Builders of small printers, laboratory instruments and cross tables need a compact powered axis that they can bolt down and plug in. The product is a lead screw linear slide with a NEMA 11 motor and 250 mm of travel. It works lying down or upright, moves a few times a minute and holds its position in between, with the motor powered all day.

The slide is screwed from above to a flat plate, which the user drills to suit. The host machine has a two-phase stepper driver, counts the steps, and has its own home switch and stop circuit. The motor lead must unplug at the slide.

We already build other 28 mm stepping motors in larger numbers, and this slide may share their tooling.

| Need | Target or limit |
|---|---|
| Quantity | 2,000 a year |
| Travel | 250 mm |
| Payload | 2.5 kg level; 1 kg upright, lifted at 1 m/s² |
| Speed | 120 mm/s empty; 35 mm/s lifting 1 kg |
| Repeatability | ±0.05 mm, approached from either side |
| Height change of the load along the travel | at most 0.1 mm with 2.5 kg |
| Overall size | at most 365 x 38 x 40 mm |
| Mass | at most 600 g |
| Load face | four M3 threads on a 20 mm square |
| Motor face | NEMA 11: 28 mm frame, four M2.5 on a 23 mm square, 22 mm pilot |
| Supply | 24 V driver, up to 1 A a phase |
| Surroundings | dry, indoors, 10 to 40 °C |
| Factory cost | at most 70 euros |

---

**What the screw has to do**

The upright load sets the thrust. With a carriage of about 55 g, lifting takes (1 + 0.055) x (9.81 + 1) = 11.4 N before friction. Level, the guide carries the weight, and starting 2.5 kg at 1 m/s² takes 2.6 N plus friction, say 4 N. For a 28 mm stepper of the length I can afford, I estimate 0.035 N m running and 0.06 N m holding, both still to be tested.

The lead is squeezed from both sides. A 2 mm lead could hold an upright load without current, if friction is high enough, but 120 mm/s would need 3,600 rpm. A 12 mm lead gives only 0.035 x 2π x 0.5 / 0.012 = 9 N at an efficiency of one half, which is short of 11.4 N. A 6 mm lead gives 18 N running and 31 N at holding torque, and reaches 120 mm/s at 1,200 rpm. A full step is 6/200 = 0.03 mm. I take a 6 mm stainless screw with four starts, rolled by a screw maker.

The screw's root is 4.2 mm and its bearings are about 298 mm apart. Euler buckling is π² x 193,000 x 15.3 / 298² = 330 N, ten times the peak thrust. The first whirling speed on the root section is above 5,000 rpm.

A spring-loaded nut would remove backlash, but the cost aim speaks for a plain brass one. Its 0.08 mm of play uses ±0.04 of the ±0.05 mm allowed.

**Keeping the load level**

Two round rods beside the screw are the cheap guide. Rods of 8 mm with 15 mm bushes, either side of a 9 mm nut, need 39 mm before any housing, and I have 38. Rods of 6 mm fit, but 25 N at mid-span bends the pair 25 x 283³ / (192 x 205,000 x 2 x 63.6) = 0.11 mm even with perfectly clamped ends. So I use one size 9 miniature ball rail under the screw, held by twelve M3 screws, with one short block.

The rail lies in an aluminium channel with a 6.5 mm floor and walls 1.5 mm thick and 14 mm high. The walls raise the section's second moment from about 610 to 1,740 mm⁴. If the host plate touches only at the four mounting screws, 212 mm apart, 25 N bends the base 25 x 212³ / (48 x 69,000 x 1,740) = 0.04 mm. A bare floor would bend 0.12 mm.

The plates stand 283 mm apart and the carriage is 32 mm long, which leaves 251 mm between stops. The 280 mm rail is just long enough for the block: at either stop the outer wiper is flush with its end.

**Joining motor and screw**

A motor with its own shaft, a coupling and a separate thrust bearing would add about 30 mm. That just fits in 365 mm, but it buys a coupling and another bearing seat. Instead the screw goes straight into the rotor's hollow shaft: a 4 mm stub centres it, an M3 tip draws it to its shoulder, and retaining compound locks it.

The motor's own bearings then take the thrust. The front one, a 695, is bonded into its cap. A wave washer behind the rear 624 presses with 123 N/mm x 0.3 mm = 37 N, more than the 31 N peak, so the play stays shut and the front bearing carries between 6 and 68 N. The screw's far journal floats in a third bearing in the end plate.

**Lining up without adjustment**

The nut can stand about 0.08 mm off the screw's axis before its flanks bind. I want no setting by hand, so the base has one machined level, 5.5 mm above its underside, for the rail and both plates. The rail is pushed against one side of its groove. Each plate has a fork that slides over a dowel until the plate meets the ends of the walls. Dowels and axis bores have position zones of 0.04 mm. I estimate that the errors together use nearly all of the 0.08 mm, so free running over the whole travel is to be tested.

**The motor**

Eight poles in two phases and a 50-tooth rotor give 1.8° a step. The stator is 38 laminations of 0.5 mm. The rotor is two stacks of 14, half a tooth apart, with an axially magnetised ring between them. Torque depends on a small air gap, so the stator bore is honed to 16.15 mm and the rotor ground on its shaft to 16.00 mm, leaving 0.075 mm a side.

Each pole has 52 turns of 0.2 mm wire, and a phase comes to about 6.2 ohms. At 0.6 A both phases together make 2 x 0.6² x 6.2 = 4.5 W, which leaves mainly through the motor plate into the base. A small board brings the phase ends to a keyed four-way socket rated at 1 A. Four pegs on the insulator take the push of the plug, and a hood on the rear cap keeps the board from tilting. No slide cable moves with the carriage.

**Processes at 2,000 a year**

The base is an extruded channel, sawn and then milled for its seats, holes and a short relief in each wall. Plates and carriage are milled from 6061 flat bar, because their bores need machining anyway. Alone, 2,000 slides would hardly carry the lamination dies, two casting dies and a mould. Shared with the other 28 mm motors they are worth having, so the laminations are stamped, the caps die-cast in A380 and the insulators moulded in PA6-GF30. The rotor shaft and its two brass spacers are turned. Guide, screw, nut, bearings, magnet and fasteners are bought.

**Assembly and service**

The motor is closed and screwed to its plate on the bench, and the nut is fitted to the carriage. Dowels, rail and carriage go onto the base, then the motor with its plate. The screw is wound through the nut from the far end, and the rotor shaft is turned onto its tip by a slot reached through the rear cap. The end plate goes on last. To change a nut, the slide is taken off the host plate, the end plate is unscrewed from below and the carriage runs out over that end. Screw and motor are bonded, so they are replaced together.

**Check against the brief**

- Travel: met, 251 mm between stops, so only 0.5 mm is spare at each end.
- Payload: the thrust is enough on paper, 18 N against 11.4 N plus friction upright and 4 N level. To be tested with the motor's torque.
- Upright use: missed. Nothing surely holds the load once the host's stop circuit cuts the supply.
- Speed: 1,200 rpm empty and 350 rpm lifting, both to be tested.
- Repeatability: the nut takes ±0.04 mm, leaving 0.01 for everything else. To be tested.
- Height change: the load bends the base 0.04 mm at worst. The steel rail and aluminium base also bend each other as they warm or cool, which has to be worked out for 10 to 40 °C; the total with rail and seat errors is to be tested.
- Size: met without the brake, 330 x 33.5 x 35.5 mm against 365 x 38 x 40, socket hood included. To be checked with it.
- Mass: 530 g by estimate without the brake, to be weighed with it.
- Load and motor faces: met, with four M3 threads on a 20 mm square, and a 28 mm frame with four M2.5 on a 23 mm square and a 22 mm pilot.
- Supply: met for the motor, 0.6 A a phase of the 1 A allowed, with a plug at the motor. The phases take all four ways of that socket, so the brake still needs its own plug, on the 24 V that the stop circuit cuts.
- Surroundings: winding temperature after a day's holding at 40 °C is to be tested.
- Quantity: the processes suit it with shared tooling.
- Cost: not costed, so the 70 euros aren't shown; that takes prices for the bought parts, the brake and our own work. The plain nut, the missing coupling, the extruded base and the shared tooling serve it. The brake and the rail work against it, the rail since its 24 mm hole pitch is drilled to order where stock rails have 20.

One weak spot I do not accept: the 6 mm lead does not lock itself and there is no brake, so an upright load can fall when the supply is cut, as the host's stop circuit does. Before release the slide needs a brake that closes without current, fits the 35 mm and 70 g still free, and has held 1 kg upright with the supply cut. With friction left out, it must hold 1.055 x 9.81 x 0.006 / 2π = 0.01 N m. Mass is the tighter limit, as 70 g of steel fills only 14 mm of a 28 mm round. Still to be worked out are a brake that light, its heat beside the motor when it is held open all day, and its grip on the rotor: the shaft ends inside the rear cap, and its slot must stay within reach for assembly. The model still lacks both this brake and its plug.

Other weak spots must be settled before release. Screw and rail lie open to dirt, so the buyer must be asked whether they need a cover. The slide must not be lifted by its screw: 30 N at mid-span gives 30 x 298 / 4 / 7.3 = 310 MPa at the root with simply held ends, above the yield of annealed 303. The instructions have to forbid it. The carriage screws have only 2.7 mm of thread in the block, and their tightening torque must be set to suit. One short block also gives little support to a load hung far out to the side; how far is allowed must be worked out from the guide's moment rating.

design.py (build123d, millimetres) builds the pieces and their assembly, and ends with product, the parts list, where each made piece names the folder of its shop programs. Its other words: bodies: what moves as one, the first standing still; joins: how the copies of a body hold; joints: a tree, each at 0 in the pose drawn; flexible: thin and springy; stops: copies that meet at the end of a range; couples: gears, screws, belts and cables; cables: drawn only; order: each copy with the way it comes from, and how far; show: about six seconds of the product at work; stands: false if it is held, hung or bolted down; mounted: what a wall, door or bench holds; in_place: wound, tied or threaded where it sits; carries: the load of its use; yearly: how many are made in a year; spec: the ratings, loads, sizes and flows of such a product; lead: screwed in along its way; aside: pushed off its place meanwhile; drives: what moves each axis; tools: tool points with their payload; tolerances: datums, sizes and fits that matter, by piece. Part 1 of 2:

FILE: design.py
"""NEMA 11 lead screw slide, 250 mm stroke. X runs along the base toward the motor."""

from math import copysign, cos, radians, sin, sqrt, tan

from build123d import *


# Metric screws: pitch, head diameter and height of a socket head, its key, counterbore and clearance hole
PITCH = {1.6: 0.35, 2: 0.4, 2.5: 0.45, 3: 0.5}
SOCKET_HEAD = {2.5: (4.5, 2.5, 2), 3: (5.5, 3, 2.5)}
PAN_HEAD = {1.6: (3, 0.7), 2: (4, 1.6), 2.5: (5, 2.1)}
COUNTERBORE = {2: 4.4, 2.5: 4.7, 3: 6}
CLEARANCE = {2: 2.4, 2.5: 2.7, 3: 3.4}
EDGE = 0.2
LEAD_IN = 0.3

# Base
SPAN = 283
WIDTH = 30
WALL, WALL_H = 1.5, 14
FLOOR = 6.5
FLOOR_R = 0.5
SEAT_Z = 5.5  # the rail's groove and the steps for both plates share this level
GROOVE_W = 9.05  # takes a size 9 rail, which is pushed against its near side
HEAD_ROOM, HEAD_ROOM_H, HEAD_ROOM_L, HEAD_ROOM_R = 0.5, 3, 9, 6  # inside each wall, lets the lower motor screws out
MOUNT_X, MOUNT_Y = 106, 9.5
MOUNT_SINK = 3.3
AXIS_Z = 21

# Plates
END_T, END_TOP = 6, 28.5
PLATE_T, PLATE_TOP, PLATE_R = 7, 35.5, 1.5
BASE_X0, BASE_X1 = -SPAN / 2 - END_T, SPAN / 2 + PLATE_T
FOOT_IN, FOOT_Y = 2.75, 6.5  # two M2.5 from below and a dowel between them, from the inner face
FOOT_SCREW_L, FOOT_SINK, FOOT_TAP = 8, 2.7, 6
FOOT_HOLE_D, FOOT_SINK_D = 2.9, 4.8
DOWEL_D, DOWEL_L, DOWEL_UP, DOWEL_GRIP = 2.5, 6, 2, 0.02  # tight in the base
FORK_W, FORK_H, FORK_R = DOWEL_D + 0.02, 3.2, 1.2  # each plate slides over its dowel, up to the ends of the walls
PLATE_HOLE_D, PILOT_RECESS = 8, 2.2
END_HOLE_D, END_RELIEF = 5, 0.2
MOTOR_SCREW_L, MOTOR_SINK = 6, 4  # 3 of thread, and 0.9 short of the tie screw in the same hole

# Miniature ball guide, size 9 with a short block (MGN9C section and block holes)
RAIL_W, RAIL_H = 9, 6.5
RAIL_L = 280
RAIL_HOLES, RAIL_PITCH = 12, 24  # drilled to order for twelve screws over the span; a stock rail has a pitch of 20
RAIL_HOLE_D, RAIL_SINK, RAIL_SCREW_L = 3.5, 3.5, 8
BLOCK_W, BLOCK_H, BLOCK_LIFT, BLOCK_L = 20, 10, 2, 19
BLOCK_HOLE_X, BLOCK_HOLE_Y, BLOCK_TAP = 10, 15, 3
BLOCK_CAP_T, WIPER_T = 4, 1
BALL_D, BALL_Y, BALL_Z, BALL_TURN_R, BALLS = 1.5, 4.6, 4.3, 1.5, 30
KEEPER_D, KEEPER_Y = 0.3, 3.68
BLOCK_SCREW_Y, BLOCK_SCREW_Z, BLOCK_SCREW_L, BLOCK_SCREW_TAP = 7, 7.4, 7, 2.7
BLOCK_GAP, CAP_INSET, WIPER_GAP, CAP_HOLE_D = 0.25, 0.2, 0.05, 1.7
BLOCK_FACE = BLOCK_L / 2 + BLOCK_CAP_T + WIPER_T

# Carriage
CARRIAGE_L, CARRIAGE_H, CARRIAGE_TOP = 32, 14, 28.5
CARRIAGE_X = 24
CARRIAGE_Z = CARRIAGE_TOP - CARRIAGE_H
BLOCK_RECESS_W, BLOCK_RECESS = BLOCK_W + 0.1, SEAT_Z + BLOCK_H - CARRIAGE_Z  # the block is pushed against its near side
BLOCK_STOP_W = 8  # a lug at the recess's far end sets the block under the screw holes
CARRIAGE_SINK, CARRIAGE_SCREW_L = 3.7, 12  # 2.7 of the block's 3 of hardened thread
LOAD_PITCH = 20
LOAD_TAP = 10
STROKE = SPAN - CARRIAGE_L
PAYLOAD_LYING, PAYLOAD_UPRIGHT, CARRIAGE_KG = 2.5, 1, 0.055  # the slide's two ratings and the carriage's own mass, in kg
UPRIGHT_THRUST = round((PAYLOAD_UPRIGHT + CARRIAGE_KG) * (9.81 + 1), 1)  # in N, lifting at 1 m/s2

# Lead screw and nut: Tr6x6 (P1.5), four starts, right-handed. The screw is rolled and the nut tapped, by a screw maker.
SCREW_D, LEAD, STARTS = 6, 6, 4
THREAD_P = LEAD / STARTS
ROOT_D, NUT_MINOR_D, NUT_MAJOR_D = 4.2, 4.5, 6.3
FLANK = 15
SCREW_ROOT_W, NUT_ROOT_W = 0.5, 0.52  # at the root of each groove: 0.08 of backlash, within a repeatability of +-0.05
THREAD_L = 189 * THREAD_P
JOURNAL_D, JOURNAL_L, JOURNAL_PLAY = 4, 5.9, 0.02  # both ends of the screw are turned to this diameter
STUB_L, TIP_D, TIP_END, TIP_NECK = 7.5, 3, 13.5, 1  # the motor's end: a plain stub, then M3, from the shoulder
# The flanks let the nut stand 0.08 off the screw's axis. Shoulders, dowels and pilots bring it within that, so nothing is set by hand.
IN_LINE = 0.04  # the zone for the dowels and the bores on the screw's axis, from each piece's seat and shoulder
NUT_BORE, NUT_PLAY, NUT_L, NUT_MOUTH_D = 9, 0.02, 12, 6.5
FLANGE_D, FLANGE_W, FLANGE_T, FLANGE_R = 22, 10.5, 3.5, 2
FLANGE_PLAY, FLANGE_RECESS = 0.3, 3.6
NUT_SCREW_Y, NUT_SINK = 7, 1.7
NUT_SCREW_L, NUT_TAP = 5, 3.9
NUT_X = CARRIAGE_X + CARRIAGE_L / 2 - FLANGE_RECESS + FLANGE_T  # the flange's outer face

# Ball bearings: bore, inner ring, outside, width
BEARING_624 = (4, 6.9, 13, 5)
BEARING_695 = (5, 7.6, 13, 4)
BEARING_D = 13
SEAT_D = BEARING_D + 0.02  # the rear bearing slides in its seat, the other two are bonded
BEARING_BALL_D = 2.2
BEARING_RELIEF_D = 9.5  # shoulders touch the outer ring only

# Motor outside; its face is NEMA 11: four M2.5 on a 23 square, pilot 22 x 2
FRAME, CORNER, CORNER_R = 28, 2, 1
TIE_PITCH, PILOT_D, PILOT_H = 23, 22, 2
PILOT_PLAY = 0.02
FRONT_L, REAR_L = 8, 7
LAMINATION_T, STATOR_PLATES = 0.5, 38
STACK_L = STATOR_PLATES * LAMINATION_T
NOTCH_R, NOTCH_DEPTH, TIE_SCREW_L = 2.8, 2.1, 28
CAP_DRAFT, CORE_DRAFT = 1.5, 3  # the dies' draft
MOTOR_X = BASE_X1
STACK_X0 = MOTOR_X + FRONT_L
STACK_X1 = STACK_X0 + STACK_L

# Motor inside: two phases, eight poles, 50 rotor teeth, 1.8 degrees a step
POLES, POLE_TEETH, ROTOR_TEETH = 8, 5, 50
# The rotor is ground on its shaft and the stator honed, each as a whole, to an air gap of 0.075. Spigot (0.01), bearing seat (0.014),
# bearing (0.005) and the run-out of rotor and cap (0.01) take 0.04 of it at the worst.
ROTOR_D, STATOR_BORE, GAP_STOCK = 16, 16.15, 0.1  # as finished, and what the dies leave on a side
LOCK_D, LOCK_H, LOCK_GRIP = 1, 0.2, 0.02  # half-sheared pegs lock each lamination to the next in the die
STATOR_LOCK, ROTOR_LOCK_R, LOCK_ROOM_D = (12.3, 8), 5.5, 1.8  # the last takes the end pegs in the rear cap
TOOTH_GAP, TOOTH_GAP_ROOT, ROTOR_TOOTH_H, POLE_TOOTH_H = 0.65, 0.5, 0.5, 0.4  # the teeth widen toward their roots
POLE_W, SHOE_W, SHOE_BACK, YOKE = 2, 4.6, 8.9, 12.5  # the last two from the axis
SHOE_GUSSET = 0.6  # behind each shoe, leads the outer teeth's flux into the pole
ROTOR_PLATES, MAGNET_D, MAGNET_T = 14, 14.5, 2  # plates in each half
ROTOR_L = 2 * ROTOR_PLATES * LAMINATION_T + MAGNET_T
ROTOR_X0 = STACK_X0 + (STACK_L - ROTOR_L) / 2
MAGNET_BORE, CORE_D, SHAFT_FLAT, BOND_GAP = 5, 4.9, 2.1, 0.05  # the front bearing and the magnet slip over the shaft's core
FLAT_GRIP = 0.06  # a land opposite the flat presses each rotor stack onto it, so that its teeth cannot shift
NOSE_D, NOSE_L = 7, 10  # the shaft's hollow end, which takes the lead screw
STUB_BORE_L, STUB_DRILL_D, TIP_TAP = STUB_L + 0.5, 3.8, TIP_END + 1
SLOT_W, SLOT_DEPTH = 0.8, 1.2  # a screwdriver turns the shaft onto the lead screw's tip
RELIEF_W, RELIEF_DEPTH = 0.7, 0.15  # for the grinding wheel, at each shoulder
# Stator and rotor strip are slit from one coil. For each lot of stacks and bearings, the rear spacer is faced to set the wave washer's room.
SPACER_D, SPACER_BORE, SPACER_L = 7, 5.1, (STACK_L - ROTOR_L) / 2
CAP_ROOM, CAP_ROOM_R, FRONT_FLOOR, REAR_FLOOR, CAP_FILLET = 12.8, 1.5, 2, 1.5, 0.8
HUB_D, HUB_STEP = 16.8, 0.3
SPIGOT_D, SPIGOT_H = STATOR_BORE - 0.02, 1.2
REAR_HOLE_D = 8
# The wave washer presses with 37 N (123 N/mm), more than the motor's 31 N of thrust, so the front bearing never lifts.
WAVE_D, WAVE_BORE, WAVE_T, WAVE_ROOM, WAVE_SQUEEZE = 12.7, 9.5, 0.25, 0.6, 0.3
SLEEVE_L, SLEEVE_ROOT, SLEEVE_TIP = 9.3, (0.01, 0.98), (0.1, 0.9)  # both faces, from the steel
BRIDGE_T, RIM_H, RIM_OUT, CHEEK_W = 0.8, 2.8, 12.4, 5.6
POST_R, POST_D, POST_FILLET = 12, 1.7, 0.2
WRAP_D, TAILS_W = 4, 6  # the rim rises to the board, but for this room round each pin and at the socket's tails
PEG_D, PEG_GRIP, PEG_H, PEG_ANGLES = 1.2, 0.08, 1.1, (22.5, 112.5, 247.5, 337.5)  # tight in the board
COIL_GAP, COIL_T, COIL_R = SLEEVE_ROOT[1] + 0.01, 1.75, 0.25
TURNS, WIRE_D, PHASE_OHMS, PHASE_AMPS = 52, 0.2, 6.2, 0.6
PIN_W, PIN_L, PIN_ANGLES = 0.5, 4.7, (67.5, 157.5, 202.5, 292.5)
BOARD_T, BOARD_OUT, BOARD_HOLE_D, BOARD_PIN_D = 0.8, 12.3, 17.5, 0.9  # the ring fits the rear cap's hub
TAB_W, TAB_END = 10.6, 18.2
SOCKET_W, SOCKET_L, SOCKET_H, SOCKET_Y, SOCKET_PITCH = 9, 6, 3.7, 12.5, 1.5  # JST ZH, four ways
OUTLET_W, OUTLET_DEPTH = TAB_W + 0.7, SOCKET_H + BOARD_T + 0.1  # with its draft, 0.1 round the board's tab
HOOD_WALL, HOOD_END = 1.5, SOCKET_Y + SOCKET_L
PIN_IN, PIN_HOLE_D = 0.4, 0.6  # the square pin's corners are 0.1 wider than its hole, and bite like a knurl

# Places along the rotor's shaft, from its nose
SHAFT_X = STACK_X0 - BEARING_695[3] - NOSE_L
SCREW_X = SHAFT_X - THREAD_L  # the thread's far end floats 0.5 clear of the end bearing
CORE_START = STACK_X0 + 2 * LEAD_IN - SHAFT_X  # a taper leads the front bearing from here onto its seat
FLAT_START = ROTOR_X0 - SHAFT_X
REAR_SEAT = STACK_X1 - 0.4 - SHAFT_X  # short, so that the rear bearing clamps the spacers and the stacks
SHAFT_L = STACK_X1 + BEARING_624[3] + SLOT_DEPTH + LEAD_IN - SHAFT_X
# The bearing seats, ground to js5 so that the bearings keep their clearance: diameter, shoulder and end
JOURNALS = [(BEARING_695[0], NOSE_L, CORE_START), (BEARING_624[0], REAR_SEAT, SHAFT_L)]

UP = (Align.CENTER, Align.CENTER, Align.MIN)
DOWN = (Align.CENTER, Align.CENTER, Align.MAX)
BESIDE = (Align.CENTER, Align.MIN, Align.MIN)


def rectangle_points(dx, dy):
    return [(i * dx / 2, j * dy / 2) for i, j in ((1, 1), (-1, 1), (-1, -1), (1, -1))]


def turned(point, angle):
    c, s = cos(radians(angle)), sin(radians(angle))
    return point[0] * c - point[1] * s, point[0] * s + point[1] * c


RAIL_XS = [(k - (RAIL_HOLES - 1) / 2) * RAIL_PITCH for k in range(RAIL_HOLES)]
MOUNT_POINTS = rectangle_points(2 * MOUNT_X, 2 * MOUNT_Y)
FOOT_POINTS = rectangle_points(SPAN + 2 * FOOT_IN, 2 * FOOT_Y)
DOWEL_POINTS = [(side * (SPAN / 2 + FOOT_IN), 0) for side in (-1, 1)]
BLOCK_POINTS = rectangle_points(BLOCK_HOLE_X, BLOCK_HOLE_Y)
LOAD_POINTS = rectangle_points(LOAD_PITCH, LOAD_PITCH)
TIE_POINTS = rectangle_points(TIE_PITCH, TIE_PITCH)
NUT_POINTS = [(side * NUT_SCREW_Y, 0) for side in (-1, 1)]
PIN_POINTS = [turned((POST_R, 0), angle) for angle in PIN_ANGLES]
PEG_POINTS = [turned((POST_R, 0), angle) for angle in PEG_ANGLES]
STATOR_LOCKS = [turned(STATOR_LOCK, 90 * k) for k in range(4)]
ROTOR_LOCKS = [turned((ROTOR_LOCK_R, 0), 120 * k) for k in range(3)]
POLE_ANGLES = [k * 360 / POLES for k in range(POLES)]
TOOTH_ANGLE = 360 / ROTOR_TEETH


def drill_depth(d, thread):
    """Full-diameter depth of the tap drill under a blind thread."""
    return thread + 1.5 * PITCH[d]


def drilled(d, depth, top_d=None, top_depth=0):
    """The room of a blind hole under z = 0, ending in the drill's point; top_d is its thread."""
    with BuildPart() as hole:
        Cylinder(d / 2, depth, align=DOWN)
        with Locations((0, 0, -depth)):
            Cone(0, d / 2, d / 2 / tan(radians(70)), align=DOWN)
        if top_d:
            Cylinder(top_d / 2, top_depth, align=DOWN)
    return hole.part


def tapped(d, thread):
    return drilled(d - PITCH[d], drill_depth(d, thread), d, thread)


def revolved(profile):
    with BuildPart() as part:
        with BuildSketch(Plane.XZ):
            Polygon(*profile, align=None)
        revolve(axis=Axis.Z)
    return part.part


def ring(bore, outside, length):
    with BuildPart() as part:
        Cylinder(outside / 2, length, align=UP)
        Hole(bore / 2)
    return part.part


# Frame


def base_section():
    with BuildSketch() as section:
        Rectangle(WIDTH, WALL_H, align=(Align.CENTER, Align.MIN))
        with Locations((0, FLOOR)):
            Rectangle(WIDTH - 2 * WALL, WALL_H, align=(Align.CENTER, Align.MIN), mode=Mode.SUBTRACT)
        levels = section.vertices().group_by(Axis.Y)
        fillet(levels[1], FLOOR_R)
        levels = section.vertices().group_by(Axis.Y)
        fillet(levels[0] + levels[-1], LEAD_IN)
    return section.sketch


def make_base():
    section = base_section()
    with BuildPart() as base:
        with BuildSketch(Plane.YZ.offset(BASE_X0)):
            add(section)
        extrude(amount=BASE_X1 - BASE_X0)
        with Locations((0, -RAIL_W / 2, SEAT_Z)):
            Box(SPAN, GROOVE_W, WALL_H, align=BESIDE, mode=Mode.SUBTRACT)
        with Locations(*[(side * (SPAN / 2 + PLATE_T), 0, SEAT_Z) for side in (-1, 1)]):
            Box(2 * PLATE_T, WIDTH, WALL_H, align=UP, mode=Mode.SUBTRACT)
        with BuildSketch(Plane.XY.offset(AXIS_Z - TIE_PITCH / 2)), Locations((SPAN / 2, 0)):
            RectangleRounded(2 * (HEAD_ROOM_L + HEAD_ROOM_R), WIDTH - 2 * (WALL - HEAD_ROOM), HEAD_ROOM_R)
        extrude(amount=HEAD_ROOM_H / 2, both=True, mode=Mode.SUBTRACT)
        with Locations(*[(x, 0, SEAT_Z) for x in RAIL_XS]):
            Hole(3 / 2)
        with Locations(*[(x, y, SEAT_Z) for x, y in DOWEL_POINTS]):
            Hole((DOWEL_D - DOWEL_GRIP) / 2)
        with Locations(*[(x, y, FLOOR) for x, y in MOUNT_POINTS]):
            CounterBoreHole(CLEARANCE[3] / 2, COUNTERBORE[3] / 2, MOUNT_SINK)
        with Locations(Plane(origin=(0, 0, 0), x_dir=(1, 0, 0), z_dir=(0, 0, -1))), Locations(*FOOT_POINTS):
            CounterBoreHole(FOOT_HOLE_D / 2, FOOT_SINK_D / 2, FOOT_SINK)
    return base.part


def plate_outline(top, radius, fork=True):
    with BuildSketch() as outline:
        with Locations((0, SEAT_Z - AXIS_Z)):
            Rectangle(WIDTH, top - SEAT_Z, align=(Align.CENTER, Align.MIN))
        fillet(outline.vertices().group_by(Axis.Y)[-1], radius)
        if fork:
            with Locations((0, SEAT_Z - AXIS_Z)):
                RectangleRounded(FORK_W, 2 * FORK_H, FORK_R, mode=Mode.SUBTRACT)
    return outline.sketch


def plate_blank(thickness, top, radius):
    """A plate about the screw's axis: Y is up, and the face toward the carriage lies on z = 0."""
    outline, screw_hole = plate_outline(top, radius), tapped(2.5, FOOT_TAP)
    with BuildPart() as plate:
        with BuildSketch():
            add(outline)
        extrude(amount=thickness)
        chamfer(plate.edges().filter_by(Plane.XY), EDGE)
        with Locations(Plane(origin=(0, SEAT_Z - AXIS_Z, FOOT_IN), x_dir=(1, 0, 0), z_dir=(0, -1, 0))):
            with Locations((-FOOT_Y, 0), (FOOT_Y, 0)):
                add(screw_hole, mode=Mode.SUBTRACT)
    return plate.part


def make_end_plate():
    blank = plate_blank(END_T, END_TOP, LEAD_IN)
    with BuildPart() as plate:
        add(blank)
        Cylinder(SEAT_D / 2, BEARING_624[3], align=UP, mode=Mode.SUBTRACT)
        Cone(SEAT_D / 2 + EDGE, SEAT_D / 2 - EDGE, 2 * EDGE, align=UP, mode=Mode.SUBTRACT)
        Cylinder(BEARING_RELIEF_D / 2, BEARING_624[3] + END_RELIEF, align=UP, mode=Mode.SUBTRACT)
        Hole(END_HOLE_D / 2)
    return plate.part


def make_motor_plate():
    blank = plate_blank(PLATE_T, PLATE_TOP, PLATE_R)
    with BuildPart() as plate:
        add(blank)
        Hole(PLATE_HOLE_D / 2)
        with Locations((0, 0, PLATE_T)):
            Cylinder(PILOT_D / 2, PILOT_RECESS, align=DOWN, mode=Mode.SUBTRACT)
            Cone(PILOT_D / 2, PILOT_D / 2 + LEAD_IN, LEAD_IN, align=DOWN, mode=Mode.SUBTRACT)
        with Locations(Plane(origin=(0, 0, 0), x_dir=(1, 0, 0), z_dir=(0, 0, -1))), Locations(*TIE_POINTS):
            CounterBoreHole(CLEARANCE[2.5] / 2, COUNTERBORE[2.5] / 2, MOTOR_SINK)
    return plate.part


# Carriage, nut and lead screw


def flange_outline(play=0.0, open_below=False):
    with BuildSketch() as outline:
        Circle(FLANGE_D / 2 + play)
        with Locations((0, FLANGE_W / 2 + play)):
            Rectangle(WIDTH, WIDTH if open_below else FLANGE_W + 2 * play, align=(Align.CENTER, Align.MAX), mode=Mode.INTERSECT)
        fillet([v for v in outline.vertices() if abs(abs(v.Y) - FLANGE_W / 2 - play) < 0.01], FLANGE_R + play)
    return outline.sketch


def make_carriage():
    """The underside lies on z = 0."""
    nut_face = Plane(origin=(CARRIAGE_L / 2, 0, AXIS_Z - CARRIAGE_Z), x_dir=(0, 1, 0), z_dir=(1, 0, 0))
    recess, load_hole, nut_hole = flange_outline(FLANGE_PLAY, True), tapped(3, LOAD_TAP), tapped(2, NUT_TAP)
    with BuildPart() as carriage:
        with BuildSketch():
            RectangleRounded(CARRIAGE_L, WIDTH, EDGE)
        extrude(amount=CARRIAGE_H)
        chamfer(carriage.edges().group_by(Axis.Z)[-1], EDGE / 2)
        with Locations((0, -BLOCK_W / 2, 0)):
            Box(CARRIAGE_L, BLOCK_RECESS_W, BLOCK_RECESS, align=BESIDE, mode=Mode.SUBTRACT)
        chamfer(carriage.edges().filter_by(Axis.X).group_by(Axis.Z)[0].sort_by(Axis.Y)[1:-1], LEAD_IN)
        with Locations((-BLOCK_FACE, 0, 0)):
            Box(CARRIAGE_L / 2 - BLOCK_FACE, BLOCK_STOP_W, BLOCK_RECESS, align=(Align.MAX, Align.CENTER, Align.MIN))
        with Locations((0, 0, CARRIAGE_H)):
            with Locations(*BLOCK_POINTS):
                CounterBoreHole(CLEARANCE[3] / 2, COUNTERBORE[3] / 2, CARRIAGE_SINK)
            with Locations(*LOAD_POINTS):
                add(load_hole, mode=Mode.SUBTRACT)
        with BuildSketch(nut_face):
            add(recess)
        extrude(amount=-FLANGE_RECESS, mode=Mode.SUBTRACT)
        with Locations(nut_face.offset(-FLANGE_RECESS)):
            Hole(NUT_BORE / 2)
            Cone(NUT_BORE / 2, NUT_BORE / 2 + LEAD_IN, LEAD_IN, align=DOWN, mode=Mode.SUBTRACT)
            with Locations(*NUT_POINTS):
                add(nut_hole, mode=Mode.SUBTRACT)
    return carriage.part


def thread_groove(root_r, mouth_r, root_w):
    """One turn of one start's groove; its middle crosses +X at z = 0."""
    root, mouth = root_w / 2, root_w / 2 + abs(mouth_r - root_r) * tan(radians(FLANK))
    with BuildPart() as groove:
        with BuildLine() as path:
            Helix(LEAD, LEAD, root_r)
        with BuildSketch(Plane.XZ):
            Polygon((root_r, -root), (mouth_r, -mouth), (mouth_r, mouth), (root_r, root), align=None)
        sweep(path=path.line, is_frenet=True)
    return groove.part


NUT_PHASE = (SCREW_X + THREAD_P / 2 - NUT_X) % THREAD_P  # the nut's grooves lie on the screw's crests


def make_lead_nut():
    """The flange's outer face lies on z = 0, the body below it."""
    outline, groove = flange_outline(), thread_groove(NUT_MAJOR_D / 2, NUT_MINOR_D / 2 - 0.1, NUT_ROOT_W)
    minor, mouth = NUT_MINOR_D / 2, NUT_MOUTH_D / 2
    core = revolved([(0, 0), (mouth, 0), (minor, minor - mouth), (minor, mouth - minor - NUT_L), (mouth, -NUT_L), (0, -NUT_L)])
    with BuildPart() as nut:
        with BuildSketch():
            add(outline)
        extrude(amount=-FLANGE_T)
        Cylinder((NUT_BORE - NUT_PLAY) / 2, NUT_L, align=DOWN)
        chamfer(nut.edges().sort_by(Axis.Z)[0], LEAD_IN)
        with Locations(*NUT_POINTS):
            CounterBoreHole(CLEARANCE[2] / 2, COUNTERBORE[2] / 2, NUT_SINK)
        add(core, mode=Mode.SUBTRACT)
        with Locations(*[(0, 0, NUT_PHASE - k * THREAD_P) for k in range(round(NUT_L / THREAD_P) + STARTS + 2)]):
            add(groove, mode=Mode.SUBTRACT)
    return nut.part


def make_lead_screw():
    """The thread's far end lies on z = 0."""
    journal, crest, tip, neck = (JOURNAL_D - JOURNAL_PLAY) / 2, SCREW_D / 2, TIP_D / 2, TIP_D / 2 - LEAD_IN
    far_end = [(0, -JOURNAL_L), (journal - LEAD_IN, -JOURNAL_L), (journal, LEAD_IN - JOURNAL_L), (journal, 0), (crest - 2 * LEAD_IN, 0), (crest, 2 * LEAD_IN)]
    motor_end = [
        (crest, 0), (journal, 0), (journal, STUB_L - LEAD_IN), (journal - LEAD_IN, STUB_L), (neck, STUB_L), (neck, STUB_L + TIP_NECK - LEAD_IN),
        (tip, STUB_L + TIP_NECK), (tip, TIP_END - LEAD_IN), (neck, TIP_END), (0, TIP_END),
    ]
    blank = revolved([*far_end, *[(r, THREAD_L + z) for r, z in motor_end]])
    groove = thread_groove(ROOT_D / 2, SCREW_D / 2 + 0.1, SCREW_ROOT_W)
    with BuildPart() as screw:
        add(blank)
        with Locations(*[(0, 0, k * THREAD_P) for k in range(-STARTS - 1, round(THREAD_L / THREAD_P) + 1)]):
            add(groove, mode=Mode.SUBTRACT)
    return screw.part


# Motor


def frame_corners():
    half = FRAME / 2
    return [turned(p, 90 * k) for k in range(4) for p in ((half, half - CORNER), (half - CORNER, half))]


def frame_outline():
    with BuildSketch() as outline:
        Polygon(*frame_corners(), align=None)
        fillet(outline.vertices(), CORNER_R)
    return outline.sketch


def octagon(apothem, radius=0.0):
    with BuildSketch() as outline:
        RegularPolygon(apothem, POLES, major_radius=False, rotation=180 / POLES)
        if radius:
            fillet(outline.vertices(), radius)
    return outline.sketch


def slot_wall(gap, short=0.0, gusset=0.0):
    """The wall of the winding slot that follows the pole on +X, gap inside the steel, from shoe tip to shoe tip, or short of them."""
    shoe, pole = SHOE_BACK + gap, POLE_W / 2 + gap
    root = [(shoe, pole + gusset), (shoe + gusset, pole)] if gusset else [(shoe, pole)]
    half = [(shoe, SHOE_W / 2 - short), *root, (YOKE - gap, pole)]
    corner = (YOKE - gap, (YOKE - gap) * tan(radians(180 / POLES)))
    return [*half, corner, *[turned((x, -y), 360 / POLES) for x, y in reversed(half)]]


def slot_outline():
    mouth = (STATOR_BORE / 2 - 1, SHOE_W / 2)
    return [mouth, *slot_wall(0, gusset=SHOE_GUSSET), turned((mouth[0], -mouth[1]), 360 / POLES)]


def tooth_gap(rim, depth):
    """The corners of a gap on +X, from the radius rim to its root at rim + depth; its mouth runs on through the grinding stock."""
    root = TOOTH_GAP_ROOT / 2
    half = TOOTH_GAP / 2 + (TOOTH_GAP / 2 - root) * GAP_STOCK / abs(depth)
    mouth = sqrt((rim - copysign(GAP_STOCK, depth)) ** 2 - half**2)
    return [(mouth, -half), (rim + depth, -root), (rim + depth, root), (mouth, half)]


POLE_GAP_ANGLES = [pole + (k - (POLE_TEETH - 2) / 2) * TOOTH_ANGLE for pole in POLE_ANGLES for k in range(POLE_TEETH - 1)]
# A tooth stands a quarter pitch off the flat, so the stack that is turned over lies half a tooth from the other.
ROTOR_GAP_ANGLES = [(k + 0.25) * TOOTH_ANGLE for k in range(ROTOR_TEETH)]
BORE_FLAT, BORE_LAND = SHAFT_FLAT - FLAT_GRIP / 2, (FLAT_GRIP - CORE_D) / 2


def shaft_profile(stock=0.0):
    """Radius and place of each corner of the rotor's shaft, from its nose to its rear end; stock stays on the bearing seats."""
    front, rear = [d / 2 + stock for d, *_ in JOURNALS]
    nose, core = NOSE_D / 2, CORE_D / 2
    return [
        (nose - LEAD_IN, 0), (nose, LEAD_IN), (nose, NOSE_L), (front, NOSE_L), (front, CORE_START - 2 * LEAD_IN), (core, CORE_START),
        (core, REAR_SEAT - EDGE), (core - EDGE, REAR_SEAT), (rear, REAR_SEAT), (rear, SHAFT_L - LEAD_IN), (rear - LEAD_IN, SHAFT_L),
    ]


def make_rotor_shaft():
    blank = revolved([(0, 0), *shaft_profile(), (0, SHAFT_L)])
    reliefs = [Pos(0, 0, shoulder) * ring(d - 2 * RELIEF_DEPTH, NOSE_D, RELIEF_W) for d, shoulder, _ in JOURNALS]
    holes = [drilled(STUB_DRILL_D, STUB_BORE_L + 0.5, JOURNAL_D, STUB_BORE_L), tapped(TIP_D, TIP_TAP)]
    with BuildPart() as shaft:
        add(blank)
        add(reliefs, mode=Mode.SUBTRACT)
        with Locations((SHAFT_FLAT, 0, FLAT_START)):
            Box(CORE_D, CORE_D, REAR_SEAT - FLAT_START, align=(Align.MIN, Align.CENTER, Align.MIN), mode=Mode.SUBTRACT)
        with Locations((0, 0, SHAFT_L)):
            Box(SLOT_W, CORE_D, SLOT_DEPTH, align=DOWN, mode=Mode.SUBTRACT)
        with Locations(Plane(origin=(0, 0, 0), x_dir=(1, 0, 0), z_dir=(0, 0, -1))):
            add(holes, mode=Mode.SUBTRACT)
            Cone(JOURNAL_D / 2, JOURNAL_D / 2 + LEAD_IN * tan(radians(30)), LEAD_IN, align=DOWN, mode=Mode.SUBTRACT)
    return shaft.part


def interlocked(plate, points):
    """A lamination with a peg above and a pit below each point."""
    with BuildPart() as lamination:
        add(plate)
        with Locations(*points):
            Cylinder(LOCK_D / 2, LAMINATION_T + LOCK_H, align=UP)
            Cylinder((LOCK_D - LOCK_GRIP) / 2, LOCK_H, align=UP, mode=Mode.SUBTRACT)
    return lamination.part


def make_stator_lamination():
    outline = frame_outline()
    with BuildPart() as lamination:
        with BuildSketch():
            add(outline)
            Circle(STATOR_BORE / 2, mode=Mode.SUBTRACT)
            with PolarLocations(0, POLES):
                Polygon(*slot_outline(), align=None, mode=Mode.SUBTRACT)
            with Locations(*[Rot(0, 0, angle) for angle in POLE_GAP_ANGLES]):
                Polygon(*tooth_gap(STATOR_BORE / 2, POLE_TOOTH_H), align=None, mode=Mode.SUBTRACT)
            with Locations(*TIE_POINTS):
                Circle(CLEARANCE[2.5] / 2, mode=Mode.SUBTRACT)
        extrude(amount=LAMINATION_T)
    return interlocked(lamination.part, STATOR_LOCKS)


def make_rotor_lamination():
    with BuildSketch() as bore:
        Circle((CORE_D + BOND_GAP) / 2)
        with Locations((BORE_FLAT, 0)):
            Rectangle(BORE_FLAT - BORE_LAND, 2 * CORE_D, align=(Align.MAX, Align.CENTER), mode=Mode.INTERSECT)
    with BuildPart() as lamination:
        with BuildSketch():
            Circle(ROTOR_D / 2)
            with PolarLocations(0, ROTOR_TEETH, ROTOR_GAP_ANGLES[0]):
                Polygon(*tooth_gap(ROTOR_D / 2, -ROTOR_TOOTH_H), align=None, mode=Mode.SUBTRACT)
            add(bore.sketch, mode=Mode.SUBTRACT)
        extrude(amount=LAMINATION_T)
    return interlocked(lamination.part, ROTOR_LOCKS)


def make_rotor_magnet():
    return ring(MAGNET_BORE, MAGNET_D, MAGNET_T)


def make_spacer():
    return ring(SPACER_BORE, SPACER_D, SPACER_L)


def cap_shell(length, floor):
    """What both caps share. The face on the stator lies on z = 0, the cap above it."""
    depth = length - floor
    outline, room_outline = frame_outline(), octagon(CAP_ROOM, CAP_ROOM_R)
    with BuildPart() as room:
        with BuildSketch():
            add(room_outline)
        extrude(amount=depth, taper=CORE_DRAFT)
        Cone(HUB_D / 2, HUB_D / 2 + depth * tan(radians(CORE_DRAFT)), depth, align=UP, mode=Mode.SUBTRACT)
        fillet(room.edges().group_by(Axis.Z)[-1], CAP_FILLET)
    with BuildPart() as shell:
        with BuildSketch():
            add(outline)
        extrude(amount=length, taper=CAP_DRAFT)
        add(room.part, mode=Mode.SUBTRACT)
    return shell.part


def cap_seats(blank, bore_depth, hole_d):
    """The spigot that centres the cap in the stator's bore, and the bearing's pocket."""
    tip, spigot, bore = -SPIGOT_H, SPIGOT_D / 2, SEAT_D / 2
    step = revolved([(0, tip), (CAP_ROOM - 1, tip), (CAP_ROOM - 1, HUB_STEP), (0, HUB_STEP)])
    nose = revolved([(0, tip), (spigot - LEAD_IN, tip), (spigot, tip + LEAD_IN), (spigot, HUB_STEP), (0, HUB_STEP)])
    pocket = revolved([(0, tip), (bore + LEAD_IN, tip), (bore, tip + LEAD_IN), (bore, bore_depth), (0, bore_depth)])
    with BuildPart() as cap:
        add(blank)
        add(step, mode=Mode.SUBTRACT)
        add(nose)
        add(pocket, mode=Mode.SUBTRACT)
        Hole(hole_d / 2)
    return cap.part


def make_front_cap():
    body = cap_seats(cap_shell(FRONT_L, FRONT_FLOOR), BEARING_695[3], BEARING_RELIEF_D)
    hole, rim, top = BEARING_RELIEF_D / 2, (PILOT_D - PILOT_PLAY) / 2, FRONT_L + PILOT_H
    pilot = revolved([(hole, FRONT_L), (rim, FRONT_L), (rim, top - LEAD_IN), (rim - LEAD_IN, top), (hole, top)])
    with BuildPart() as cap:
        add(body)
        add(pilot)
        with Locations(*TIE_POINTS):
            Hole(2.5 / 2)
    return cap.part


def corner_notches():
    """The room for the tie screws' heads in the rear cap."""
    with BuildPart() as notches:
        with BuildSketch(Plane.XY.offset(REAR_L - NOTCH_DEPTH)), PolarLocations(0, 4):
            with Locations((TIE_PITCH / 2 - NOTCH_R, TIE_PITCH / 2 - NOTCH_R)):
                RectangleRounded(3 * NOTCH_R, 3 * NOTCH_R, NOTCH_R, align=(Align.MIN, Align.MIN))
        extrude(amount=NOTCH_DEPTH)
    return notches.part


def hood(below=0.0):
    """The rear cap's guard round the socket, on the motor's far side"""
    with BuildPart() as guard:
        with BuildSketch(Plane.XY.offset(-below)), Locations(((CAP_ROOM + HOOD_END) / 2, 0)):
            RectangleRounded(HOOD_END - CAP_ROOM, OUTLET_W + 2 * HOOD_WALL, CAP_FILLET)
        extrude(amount=OUTLET_DEPTH + HOOD_WALL + below, taper=CAP_DRAFT)
    return guard.part


def outlet(below=0.0):
    """The room in the rear cap's wall and hood that holds the socket and its tab against the stator."""
    with BuildPart() as room:
        with BuildSketch(Plane.XY.offset(-below)), Locations(((CAP_ROOM + HOOD_END) / 2, 0)):
            Rectangle(HOOD_END - CAP_ROOM + 2 * HOOD_WALL, OUTLET_W + 2 * below * tan(radians(CORE_DRAFT)))
        extrude(amount=OUTLET_DEPTH + below, taper=CORE_DRAFT)
    return room.part


def make_rear_cap():
    body = cap_seats(cap_shell(REAR_L, REAR_FLOOR), BEARING_624[3] + WAVE_ROOM, REAR_HOLE_D)
    guard, rooms = hood(), [corner_notches(), outlet()]
    with BuildPart() as cap:
        add([body, guard])
        add(rooms, mode=Mode.SUBTRACT)
        with Locations(*TIE_POINTS):
            Hole(CLEARANCE[2.5] / 2)
        with Locations(*STATOR_LOCKS):
            Cone(LOCK_ROOM_D / 2, 0, LOCK_ROOM_D / 2, align=UP, mode=Mode.SUBTRACT)
    return cap.part


def make_insulator():
    """It lies on the stack's end at z = 0; its sleeves reach down into the slots."""
    near, far = SLEEVE_ROOT
    outer, inner = octagon(RIM_OUT, CAP_ROOM_R), octagon(YOKE - far)
    with BuildPart() as sleeve:
        for z, (back, face) in ((0, SLEEVE_ROOT), (-SLEEVE_L, SLEEVE_TIP)):
            with BuildSketch(Plane.XY.offset(z)) as wall:
                Polygon(*slot_wall(back, back - near, SHOE_GUSSET), *reversed(slot_wall(face, back - near)), align=None)
                fillet([wall.vertices().sort_by_distance(corner)[0] for corner in slot_wall(face)[1:-1]], COIL_R)
        loft(ruled=True)
    with BuildPart() as bridge:
        with BuildSketch(Plane.XZ), Locations(((SHOE_BACK + YOKE) / 2, 0)):
            Rectangle(YOKE - SHOE_BACK - 2 * far, BRIDGE_T + COIL_R, align=(Align.CENTER, Align.MIN))
            with Locations((0, BRIDGE_T)):
                RectangleRounded(YOKE - SHOE_BACK - 2 * far - 0.04, RIM_H, COIL_R, align=(Align.CENTER, Align.MIN), mode=Mode.SUBTRACT)
        extrude(amount=POLE_W / 2 + far, both=True)
    with BuildSketch() as rim:
        add(outer)
        add(inner, mode=Mode.SUBTRACT)
        with PolarLocations(POST_R, POLES, 180 / POLES):
            Circle(POST_D / 2)
        fillet(rim.face().inner_wires()[0].vertices(), POST_FILLET)
    with BuildPart() as peg:
        Cylinder((PEG_D + PEG_GRIP) / 2, PEG_H, align=UP)
        chamfer(peg.edges().sort_by(Axis.Z)[-1], LEAD_IN)
    with BuildPart() as insulator:
        with BuildSketch():
            add(rim.sketch)
            with PolarLocations(SHOE_BACK + near, POLES):
                Rectangle(far - near, CHEEK_W, align=(Align.MIN, Align.CENTER))
        extrude(amount=RIM_H)
        with BuildSketch(Plane.XY.offset(RIM_H)):  # the board's seat
            add(rim.sketch)
            with Locations(*PIN_POINTS):
                Circle(WRAP_D / 2, mode=Mode.SUBTRACT)
            Rectangle(FRAME, TAILS_W, align=(Align.MIN, Align.CENTER), mode=Mode.SUBTRACT)
        extrude(amount=SOCKET_H - RIM_H, taper=CAP_DRAFT)
        with Locations(*[(x, y, SOCKET_H) for x, y in PEG_POINTS]):
            add(peg.part)
        with PolarLocations(0, POLES):
            add([bridge.part, sleeve.part])
        with Locations(*[(x, y, PIN_IN) for x, y in PIN_POINTS]):
            Cylinder(PIN_HOLE_D / 2, RIM_H, align=UP, mode=Mode.SUBTRACT)
    return insulator.part


def make_stator_coil():
    """The turns round the pole on +X; the stack's middle lies on z = 0."""
    width, length = POLE_W + 2 * COIL_GAP, STACK_L + 2 * BRIDGE_T
    with BuildPart() as coil:
        with BuildSketch(Plane.YZ.offset(SHOE_BACK + COIL_GAP)):
            RectangleRounded(width + 2 * COIL_T, length + 2 * COIL_T, COIL_T)
            Rectangle(width, length, mode=Mode.SUBTRACT)
        extrude(amount=YOKE - SHOE_BACK - 2 * COIL_GAP)
        chamfer(coil.edges().filter_by(Plane.YZ), COIL_R)
    return coil.part


def make_terminal_pin():
    with BuildPart() as pin:
        Box(PIN_W, PIN_W, PIN_L, align=UP)
        chamfer(pin.edges().filter_by(Plane.XY), 0.1)
    return pin.part


def board_outline():
    with BuildSketch() as outline:
        RegularPolygon(BOARD_OUT, POLES, major_radius=False, rotation=180 / POLES)
        Rectangle(TAB_END, TAB_W, align=(Align.MIN, Align.CENTER))
        fillet(outline.vertices(), 1)
        Circle(BOARD_HOLE_D / 2, mode=Mode.SUBTRACT)
    return outline.sketch


def make_joint_board():
    outline = board_outline()
    with BuildPart() as board:
        with BuildSketch():
            add(outline)
        extrude(amount=BOARD_T)
        with Locations(*PIN_POINTS):
            Hole(BOARD_PIN_D / 2)
        with Locations(*PEG_POINTS):
            Hole(PEG_D / 2)
    return board.part


def make_socket():
    """JST ZH side-entry socket. It stands on z = 0 with its back at x = 0 and its mouth toward +X."""
    back = (Align.MIN, Align.CENTER, Align.MIN)
    with BuildPart() as socket:
        Box(SOCKET_L, SOCKET_W, SOCKET_H, align=back)
        with Locations((2, 0, 0.6)):
            Box(SOCKET_L, SOCKET_W - 1.3, SOCKET_H - 1.1, align=back, mode=Mode.SUBTRACT)
        with Locations((3, 0, SOCKET_H - 1)), GridLocations(0, 3 * SOCKET_PITCH, 1, 2):
            Box(SOCKET_L, 0.8, 1, align=back, mode=Mode.SUBTRACT)  # keyways
        with GridLocations(0, SOCKET_PITCH, 1, 4):
            with Locations((2, 0, 1.4)):
                Box(3, 0.5, 0.5, align=back)
            with Locations((-0.8, 0, 0)):
                Box(0.8, 0.5, 0.3, align=back)
    return socket.part


def make_wave_washer():
    """Three waves, drawn WAVE_SQUEEZE higher than its room: that is the bearings' preload."""
    rise = (WAVE_ROOM + WAVE_SQUEEZE - WAVE_T) / 2
    rims = [
        Edge.make_spline([Vector(*turned((d / 2, 0), a), rise * (1 + cos(radians(3 * a)))) for a in range(0, 360, 15)], periodic=True)
        for d in (WAVE_BORE, WAVE_D)
    ]
    with BuildPart() as washer:
        add(Solid.extrude(Face.make_surface_from_curves(*rims), (0, 0, WAVE_T)))
    return washer.part


# Ball guide, bought as one unit. The rail's underside lies on z = 0.


def rail_section(gap=0.0, grooves=True):
    with BuildSketch() as section:
        Rectangle(RAIL_W + 2 * gap, RAIL_H + gap, align=(Align.CENTER, Align.MIN))
        chamfer(section.vertices(), LEAD_IN)
        if grooves:
            with Locations((-BALL_Y, BALL_Z), (BALL_Y, BALL_Z)):
                Circle(BALL_D / 2 + 0.01 - gap, mode=Mode.SUBTRACT)
                if not gap:
                    Rectangle(2 * (BALL_Y - KEEPER_Y + KEEPER_D), KEEPER_D + 0.2, mode=Mode.SUBTRACT)
    return section.sketch


def make_guide_rail():
    section = rail_section()
    with BuildPart() as bar:
        Box(RAIL_L, RAIL_W, RAIL_H, align=UP)
        chamfer(bar.edges().filter_by(Plane.YZ), LEAD_IN)
    with BuildPart() as rail:
        with BuildSketch(Plane.YZ):
            add(section)
        extrude(amount=RAIL_L / 2, both=True)
        add(bar.part, mode=Mode.INTERSECT)
        with Locations(*[(x, 0, RAIL_H) for x in RAIL_XS]):
            CounterBoreHole(RAIL_HOLE_D / 2, COUNTERBORE[3] / 2, RAIL_SINK)
    return rail.part


def block_section(inset, channel, screw_d=None):
    with BuildSketch() as section:
        with Locations((0, (BLOCK_H + BLOCK_LIFT) / 2)):
            Rectangle(BLOCK_W - 2 * inset, BLOCK_H - BLOCK_LIFT - 2 * inset)
        chamfer(section.vertices(), LEAD_IN)
        add(channel, mode=Mode.SUBTRACT)
        if screw_d:
            with Locations((-BLOCK_SCREW_Y, BLOCK_SCREW_Z), (BLOCK_SCREW_Y, BLOCK_SCREW_Z), (0, BLOCK_H - CAP_HOLE_D)):
                Circle(screw_d / 2, mode=Mode.SUBTRACT)  # two screws and the oil hole
    return section.sketch


def make_guide_block():
    section = block_section(0, rail_section(BLOCK_GAP, False))
    with BuildPart() as block:
        with BuildSketch(Plane.YZ):
            add(section)
            with Locations((-BALL_Y, BALL_Z), (BALL_Y, BALL_Z)):
                Circle(BALL_D / 2 + 0.01, mode=Mode.SUBTRACT)
            with Locations(*[(side * (BALL_Y + 2 * BALL_TURN_R), BALL_Z) for side in (-1, 1)]):
                Circle(BALL_D / 2 + 0.1, mode=Mode.SUBTRACT)  # return bores
        extrude(amount=BLOCK_L / 2, both=True)
        with Locations((0, 0, BLOCK_H)):
            Box(BLOCK_L, RAIL_W, EDGE, align=DOWN, mode=Mode.SUBTRACT)
            with Locations(*BLOCK_POINTS):
                Hole(3 / 2, BLOCK_TAP)
                Hole((3 - PITCH[3]) / 2, drill_depth(3, BLOCK_TAP))
        with Locations(*[(x, y, BLOCK_SCREW_Z) for x, y in rectangle_points(BLOCK_L, 2 * BLOCK_SCREW_Y)]):
            Cylinder(1.6 / 2, 2 * BLOCK_SCREW_TAP, rotation=(0, 90, 0), mode=Mode.SUBTRACT)
    return block.part


def make_guide_cap():
    """It lies against the block at x = 0, and turns each row of balls into its return bore."""
    section = block_section(CAP_INSET, rail_section(BLOCK_GAP, False), CAP_HOLE_D)
    with BuildPart() as cap:
        with BuildSketch(Plane.YZ):
            add(section)
        extrude(amount=BLOCK_CAP_T)
        with Locations(*[(0, side * (BALL_Y + BALL_TURN_R), BALL_Z) for side in (-1, 1)]):
            Torus(BALL_TURN_R, BALL_D / 2 + 0.1, mode=Mode.SUBTRACT)
        with Locations((BLOCK_CAP_T, 0, BALL_Z)):
            Box(2 * KEEPER_D, BLOCK_W, KEEPER_D, mode=Mode.SUBTRACT)
    return cap.part


def make_guide_wiper():
    section = block_section(CAP_INSET, rail_section(WIPER_GAP), CAP_HOLE_D)
    with BuildPart() as wiper:
        with BuildSketch(Plane.YZ):
            add(section)
        extrude(amount=WIPER_T)
    return wiper.part


def make_guide_keeper():
    """The wire that keeps one row of balls in the block; its legs lie in the caps."""
    end, tip = BLOCK_L / 2 + BLOCK_CAP_T - KEEPER_D / 2, BLOCK_W / 2 - 1
    with BuildPart() as keeper:
        with BuildLine() as path:
            FilletPolyline((-end, tip), (-end, KEEPER_Y), (end, KEEPER_Y), (end, tip), radius=0.5)
        with BuildSketch(Plane(origin=(-end, tip, 0), z_dir=(0, 1, 0))):
            Circle(KEEPER_D / 2)
        sweep(path=path.line)
    return keeper.part


def make_guide_balls():
    # One closed loop of loose balls, drawn as one solid
    loop = SlotCenterToCenter(BLOCK_L, 2 * BALL_TURN_R).wire()
    centres = [loop @ (k / BALLS) for k in range(BALLS)]
    with BuildPart() as balls:
        with Locations(*[Plane(a, z_dir=b - a) for a, b in zip(centres, centres[1:])]):
            Cylinder(0.1, BALL_D, align=UP)
        with Locations(*centres):
            Sphere(BALL_D / 2)
    return balls.part


# Standard parts


def make_inner_ring(bore, inner, outside, width):
    with BuildPart() as part:
        Cylinder(inner / 2, width, align=UP)
        Hole(bore / 2)
        chamfer(part.edges().filter_by(GeomType.CIRCLE).group_by(SortBy.RADIUS)[0], EDGE)
        with Locations((0, 0, width / 2)):
            Torus((bore + outside) / 4, BEARING_BALL_D / 2 + 0.02, mode=Mode.SUBTRACT)  # raceway
    return part.part


def make_outer_ring(bore, inner, outside, width):
    """The outer ring, its balls and both shields are drawn as one solid"""
    lip, rim, out = inner / 2 + 0.25, outside / 2 - 0.9, outside / 2
    side = [(lip, 0.35), (lip + 0.3, 0.15), (rim - 0.7, 0.15), (rim - 0.5, 0.45), (rim, 0.45), (rim, 0), (out - EDGE, 0), (out, EDGE)]
    shell = revolved([*side, *[(r, width - z) for r, z in reversed(side)]])
    with BuildPart() as part:
        add(shell)
        with Locations((0, 0, width / 2)):
            Torus((bore + outside) / 4, BEARING_BALL_D / 2)
    return part.part


def make_socket_screw(d, length):
    head_d, head_h, key = SOCKET_HEAD[d]
    with BuildPart() as screw:
        Cylinder(head_d / 2, head_h, align=UP)
        Cylinder(d / 2, length, align=DOWN)
        ends = screw.edges().filter_by(GeomType.CIRCLE).sort_by(Axis.Z)
        chamfer([ends[0], ends[-1]], d / 10)
        with BuildSketch(Plane.XY.offset(head_h)):
            RegularPolygon(key / 2, 6, major_radius=False)
        extrude(amount=-0.55 * head_h, mode=Mode.SUBTRACT)
    return screw.part


def make_pan_screw(d, length):
    head_d, head_h = PAN_HEAD[d]
    with BuildPart() as screw:
        Cylinder(head_d / 2, head_h, align=UP)
        fillet(screw.edges().sort_by(Axis.Z)[-1], head_h / 2)
        Cylinder(d / 2, length, align=DOWN)
        chamfer(screw.edges().sort_by(Axis.Z)[0], d / 10)
        with Locations((0, 0, head_h)), PolarLocations(0, 2, angular_range=180):
            Box(d, d / 4, 0.6 * head_h, align=DOWN, mode=Mode.SUBTRACT)
    return screw.part


def make_dowel():
    with BuildPart() as dowel:
        Cylinder(DOWEL_D / 2, DOWEL_L, align=UP)
        chamfer(dowel.edges().filter_by(GeomType.CIRCLE), EDGE)
    return dowel.part


def on_axis(x, way=1, at=(0, 0)):
    """A place on the screw's axis, or beside it: the piece's X points to +Y, and its Z along the axis."""
    return Location(Plane(origin=(x, at[0], AXIS_Z + at[1]), x_dir=(0, 1, 0), z_dir=(way, 0, 0)))

if __name__ == "__main__":
    stator_lamination, rotor_lamination = make_stator_lamination(), make_rotor_lamination()
    insulator, coil, pin, spacer, dowel = make_insulator(), make_stator_coil(), make_terminal_pin(), make_spacer(), make_dowel()
    guide_cap, wiper, keeper, balls = make_guide_cap(), make_guide_wiper(), make_guide_keeper(), make_guide_balls()
    inner_624, outer_624 = make_inner_ring(*BEARING_624), make_outer_ring(*BEARING_624)
    rail_screw, carriage_screw = make_socket_screw(3, RAIL_SCREW_L), make_socket_screw(3, CARRIAGE_SCREW_L)
    foot_screw, motor_screw = make_socket_screw(2.5, FOOT_SCREW_L), make_socket_screw(2.5, MOTOR_SCREW_L)
    tie_screw, nut_screw, guide_screw = make_pan_screw(2.5, TIE_SCREW_L), make_pan_screw(2, NUT_SCREW_L), make_pan_screw(1.6, BLOCK_SCREW_L)

    block = Pos(CARRIAGE_X, 0, SEAT_Z)
    block_ends = [block * Rot(0, 0, turn) for turn in (0, 180)]
    far_bearing = on_axis(-SPAN / 2, -1)
    front_bearing, rear_bearing = on_axis(STACK_X0, -1), on_axis(STACK_X1)
    magnet_x = ROTOR_X0 + ROTOR_PLATES * LAMINATION_T
    rotor_places = [on_axis(magnet_x - k * LAMINATION_T, -1) for k in range(ROTOR_PLATES)]  # the pegs point away from the magnet
    rotor_places += [on_axis(magnet_x + MAGNET_T + k * LAMINATION_T) for k in range(ROTOR_PLATES)]
    board_place = on_axis(STACK_X1 + SOCKET_H + BOARD_T, -1)

    assembly = Compound(children=[
        Location() * make_base(),  # Base-1
        Pos(-SPAN / 2, 0, AXIS_Z) * Rot(90, -90, 0) * make_end_plate(),  # End plate-1
        on_axis(SPAN / 2) * make_motor_plate(),  # Motor plate-1
        *[Pos(x, y, SEAT_Z + DOWEL_UP - DOWEL_L) * dowel for x, y in DOWEL_POINTS],  # Dowel
        *[Pos(x, y, FOOT_SINK) * Rot(180, 0, 0) * foot_screw for x, y in FOOT_POINTS],  # Plate screw
        Pos(0, 0, SEAT_Z) * make_guide_rail(),  # Guide rail-1
        *[Pos(x, 0, SEAT_Z + RAIL_H - RAIL_SINK) * rail_screw for x in RAIL_XS],  # Rail screw
        block * make_guide_block(),  # Guide block-1
        *[end * Pos(BLOCK_L / 2, 0, 0) * guide_cap for end in block_ends],  # Guide cap
        *[end * Pos(BLOCK_L / 2 + BLOCK_CAP_T, 0, 0) * wiper for end in block_ends],  # Guide wiper
        *[end * Pos(0, 0, BALL_Z) * keeper for end in block_ends],  # Guide keeper
        *[end * Pos(BLOCK_FACE, side * BLOCK_SCREW_Y, BLOCK_SCREW_Z) * Rot(0, 90, 0) * guide_screw for end in block_ends for side in (-1, 1)],  # Guide screw
        *[end * Pos(0, BALL_Y + BALL_TURN_R, BALL_Z) * balls for end in block_ends],  # Guide balls
        Pos(CARRIAGE_X, 0, CARRIAGE_Z) * make_carriage(),  # Carriage-1
        *[Pos(CARRIAGE_X + x, y, CARRIAGE_TOP - CARRIAGE_SINK) * carriage_screw for x, y in BLOCK_POINTS],  # Carriage screw
        on_axis(NUT_X) * make_lead_nut(),  # Lead nut-1
        *[on_axis(NUT_X - NUT_SINK, at=point) * nut_screw for point in NUT_POINTS],  # Nut screw
        on_axis(SCREW_X) * make_lead_screw(),  # Lead screw-1
        on_axis(SHAFT_X) * make_rotor_shaft(),  # Rotor shaft-1
        *[place * inner_624 for place in (far_bearing, rear_bearing)],  # Bearing 624 inner
        *[place * outer_624 for place in (far_bearing, rear_bearing)],  # Bearing 624 outer
        front_bearing * make_inner_ring(*BEARING_695),  # Bearing 695 inner-1
        front_bearing * make_outer_ring(*BEARING_695),  # Bearing 695 outer-1
        *[on_axis(x) * spacer for x in (STACK_X0, STACK_X1 - SPACER_L)],  # Spacer
        *[place * rotor_lamination for place in rotor_places],  # Rotor lamination
        on_axis(magnet_x) * make_rotor_magnet(),  # Rotor magnet-1
        *[on_axis(STACK_X0 + k * LAMINATION_T) * stator_lamination for k in range(STATOR_PLATES)],  # Stator lamination
        *[place * insulator for place in (on_axis(STACK_X0, -1), on_axis(STACK_X1))],  # Insulator
        *[on_axis(STACK_X0 + STACK_L / 2) * Rot(0, 0, angle) * coil for angle in POLE_ANGLES],  # Stator coil
        *[on_axis(STACK_X1 + PIN_IN, at=point) * pin for point in PIN_POINTS],  # Terminal pin
        board_place * make_joint_board(),  # Joint board-1
        board_place * Pos(SOCKET_Y, 0, BOARD_T) * make_socket(),  # Socket-1
        on_axis(STACK_X0, -1) * make_front_cap(),  # Front cap-1
        on_axis(STACK_X1) * make_rear_cap(),  # Rear cap-1
        on_axis(STACK_X1 + BEARING_624[3] + WAVE_ROOM + WAVE_SQUEEZE / 2, -1) * make_wave_washer(),  # Wave washer-1
        *[on_axis(STACK_X1 + REAR_L - NOTCH_DEPTH, at=point) * tie_screw for point in TIE_POINTS],  # Tie screw
        *[on_axis(SPAN / 2 + MOTOR_SINK, -1, point) * motor_screw for point in TIE_POINTS],  # Motor screw
    ])


def copies(name, count):
    return [f"{name}-{k + 1}" for k in range(count)]


def put(names, way, travel):
    return {"put": [names] if isinstance(names, str) else names, "from": way, "travel": travel}


def stacked(name, laminations, way):
    return {"group": name, "steps": [{"put": laminations[:1]}, *[put(lamination, way, 3) for lamination in laminations[1:]]]}


def winding_point(angle, x):
    y, z = turned(((SHOE_BACK + YOKE) / 2, 0), angle)
    return [x, y, AXIS_Z + z]


def crossover(angle, lift):
    """The wire from the coil at this angle to the next one of its phase, behind the front cap."""
    end_turn = STACK_X0 - BRIDGE_T - COIL_T
    arc = [["frame", winding_point(angle + a, end_turn - lift), [0, *turned((0, 1), angle + a)]] for a in (15, 45, 75)]
    return [["frame", winding_point(angle + 5, end_turn), [-1, 0, 0]], *arc, ["frame", winding_point(angle + 85, end_turn), [1, 0, 0]]]


def phase_lead(angle, pin_angle):
    """The wire from the coil at this angle to its terminal pin."""
    end_turn = STACK_X1 + BRIDGE_T + COIL_T
    y, z = turned((POST_R, 0), pin_angle)
    _, y0, z0 = start = winding_point(angle, end_turn)
    return [["frame", start, [1, 0, 0]], ["frame", [STACK_X1 + (RIM_H + SOCKET_H) / 2, y, AXIS_Z + z], [0, y - y0, AXIS_Z + z - z0]]]


MOTOR_END, FAR_END, ABOVE, BELOW = [1, 0, 0], [-1, 0, 0], [0, 0, 1], [0, 0, -1]
GUIDE = f"miniature linear ball guide, size 9, high accuracy class: rail {RAIL_L} long with one short block"
BLACK = "#303338 anodised aluminium"
STATOR, ROTOR = copies("Stator lamination", STATOR_PLATES), copies("Rotor lamination", 2 * ROTOR_PLATES)
FRONT_STACK, REAR_STACK = ROTOR[:ROTOR_PLATES], ROTOR[ROTOR_PLATES:]
COILS, PINS = copies("Stator coil", POLES), copies("Terminal pin", 4)
BLOCK = ["Guide block-1", *copies("Guide cap", 2), *copies("Guide wiper", 2), *copies("Guide keeper", 2), *copies("Guide screw", 4), *copies("Guide balls", 2)]
RAIL_SCREWS, PLATE_SCREWS = copies("Rail screw", RAIL_HOLES), copies("Plate screw", 4)
COVERED = [screw for screw, x in zip(RAIL_SCREWS, RAIL_XS) if abs(x - CARRIAGE_X) < RAIL_PITCH]
TRAVEL = [-STROKE / 2 - CARRIAGE_X, STROKE / 2 - CARRIAGE_X]
BLOCK_THREADS = [
    *[{"male": False, "d": 3, "pitch": PITCH[3], "from": [x, y, BLOCK_H], "to": [x, y, BLOCK_H - BLOCK_TAP]} for x, y in BLOCK_POINTS],
    *[{"male": False, "d": 1.6, "pitch": PITCH[1.6], "from": [x, y, BLOCK_SCREW_Z], "to": [x - BLOCK_SCREW_TAP * x / abs(x), y, BLOCK_SCREW_Z]} for x, y in rectangle_points(BLOCK_L, 2 * BLOCK_SCREW_Y)],
]

product = {
    "name": "NEMA 11 lead screw linear slide, 250 mm stroke",
    "yearly": 2000,
    "pieces": {
        "Base": {"folder": "base", "material": "aluminium 6063-T6", "finish": BLACK},
        "End plate": {"folder": "end_plate", "material": "aluminium 6061-T6", "finish": BLACK},
        "Motor plate": {"folder": "motor_plate", "material": "aluminium 6061-T6", "finish": BLACK},
        "Carriage": {"folder": "carriage", "material": "aluminium 6061-T6", "finish": BLACK},
        "Rotor shaft": {"folder": "rotor_shaft", "material": "stainless steel 303", "finish": "stainless steel"},
        "Front cap": {"folder": "front_cap", "material": "aluminium A380", "finish": "#2c2d2f paint"},
        "Rear cap": {"folder": "rear_cap", "material": "aluminium A380", "finish": "#2c2d2f paint"},
        "Stator lamination": {"folder": "stator_lamination", "material": "electrical steel M400-50A", "finish": "#33332f blackened steel"},
        "Rotor lamination": {"folder": "rotor_lamination", "material": "electrical steel M400-50A", "finish": "steel"},
        "Insulator": {"folder": "insulator", "material": "PA6-GF30", "finish": "white plastic"},
        "Spacer": {"folder": "spacer", "material": "brass C360", "finish": "brass"},
        "Joint board": {"folder": "joint_board", "material": "FR4", "finish": "green plastic"},
        "Lead screw": {"bought": f"rolled trapezoidal lead screw Tr{SCREW_D}x{LEAD} (P{THREAD_P}), thread {THREAD_L} long, {JOURNAL_D} mm ends, one with an M{TIP_D} tip", "material": "stainless steel 303", "finish": "stainless steel", "grams": 48, "threads": [{"male": True, "d": TIP_D, "pitch": PITCH[TIP_D], "from": [0, 0, THREAD_L + STUB_L + TIP_NECK], "to": [0, 0, THREAD_L + TIP_END]}]},
        "Lead nut": {"bought": f"brass flange nut Tr{SCREW_D}x{LEAD} (P{THREAD_P}), tapped, with two flats, body {NUT_BORE} f7, 0.08 backlash", "material": "brass C360", "finish": "brass", "grams": 8},
        # Only the wire is bought: each coil is needle-wound on its pole and varnished
        "Stator coil": {"bought": f"enamelled copper wire {WIRE_D}, class F, as a stepper motor winding of {TURNS} turns, {PHASE_OHMS / 4:.1f} ohm {PHASE_AMPS} A", "material": "copper", "finish": "copper", "grams": 0.8},
        "Rotor magnet": {"bought": f"neodymium ring magnet N42SH {MAGNET_D} x {MAGNET_BORE} x {MAGNET_T}, axial", "material": "steel", "finish": "nickel", "grams": 2.2},
        "Terminal pin": {"bought": f"tinned brass terminal pin, {PIN_W} square", "material": "brass", "finish": "tin", "grams": 0.01},
        "Socket": {"bought": "JST ZH socket S4B-ZR-SM4A-TF, keyed, 4 ways, 1 A", "material": "PA6", "finish": "white plastic", "grams": 0.2},
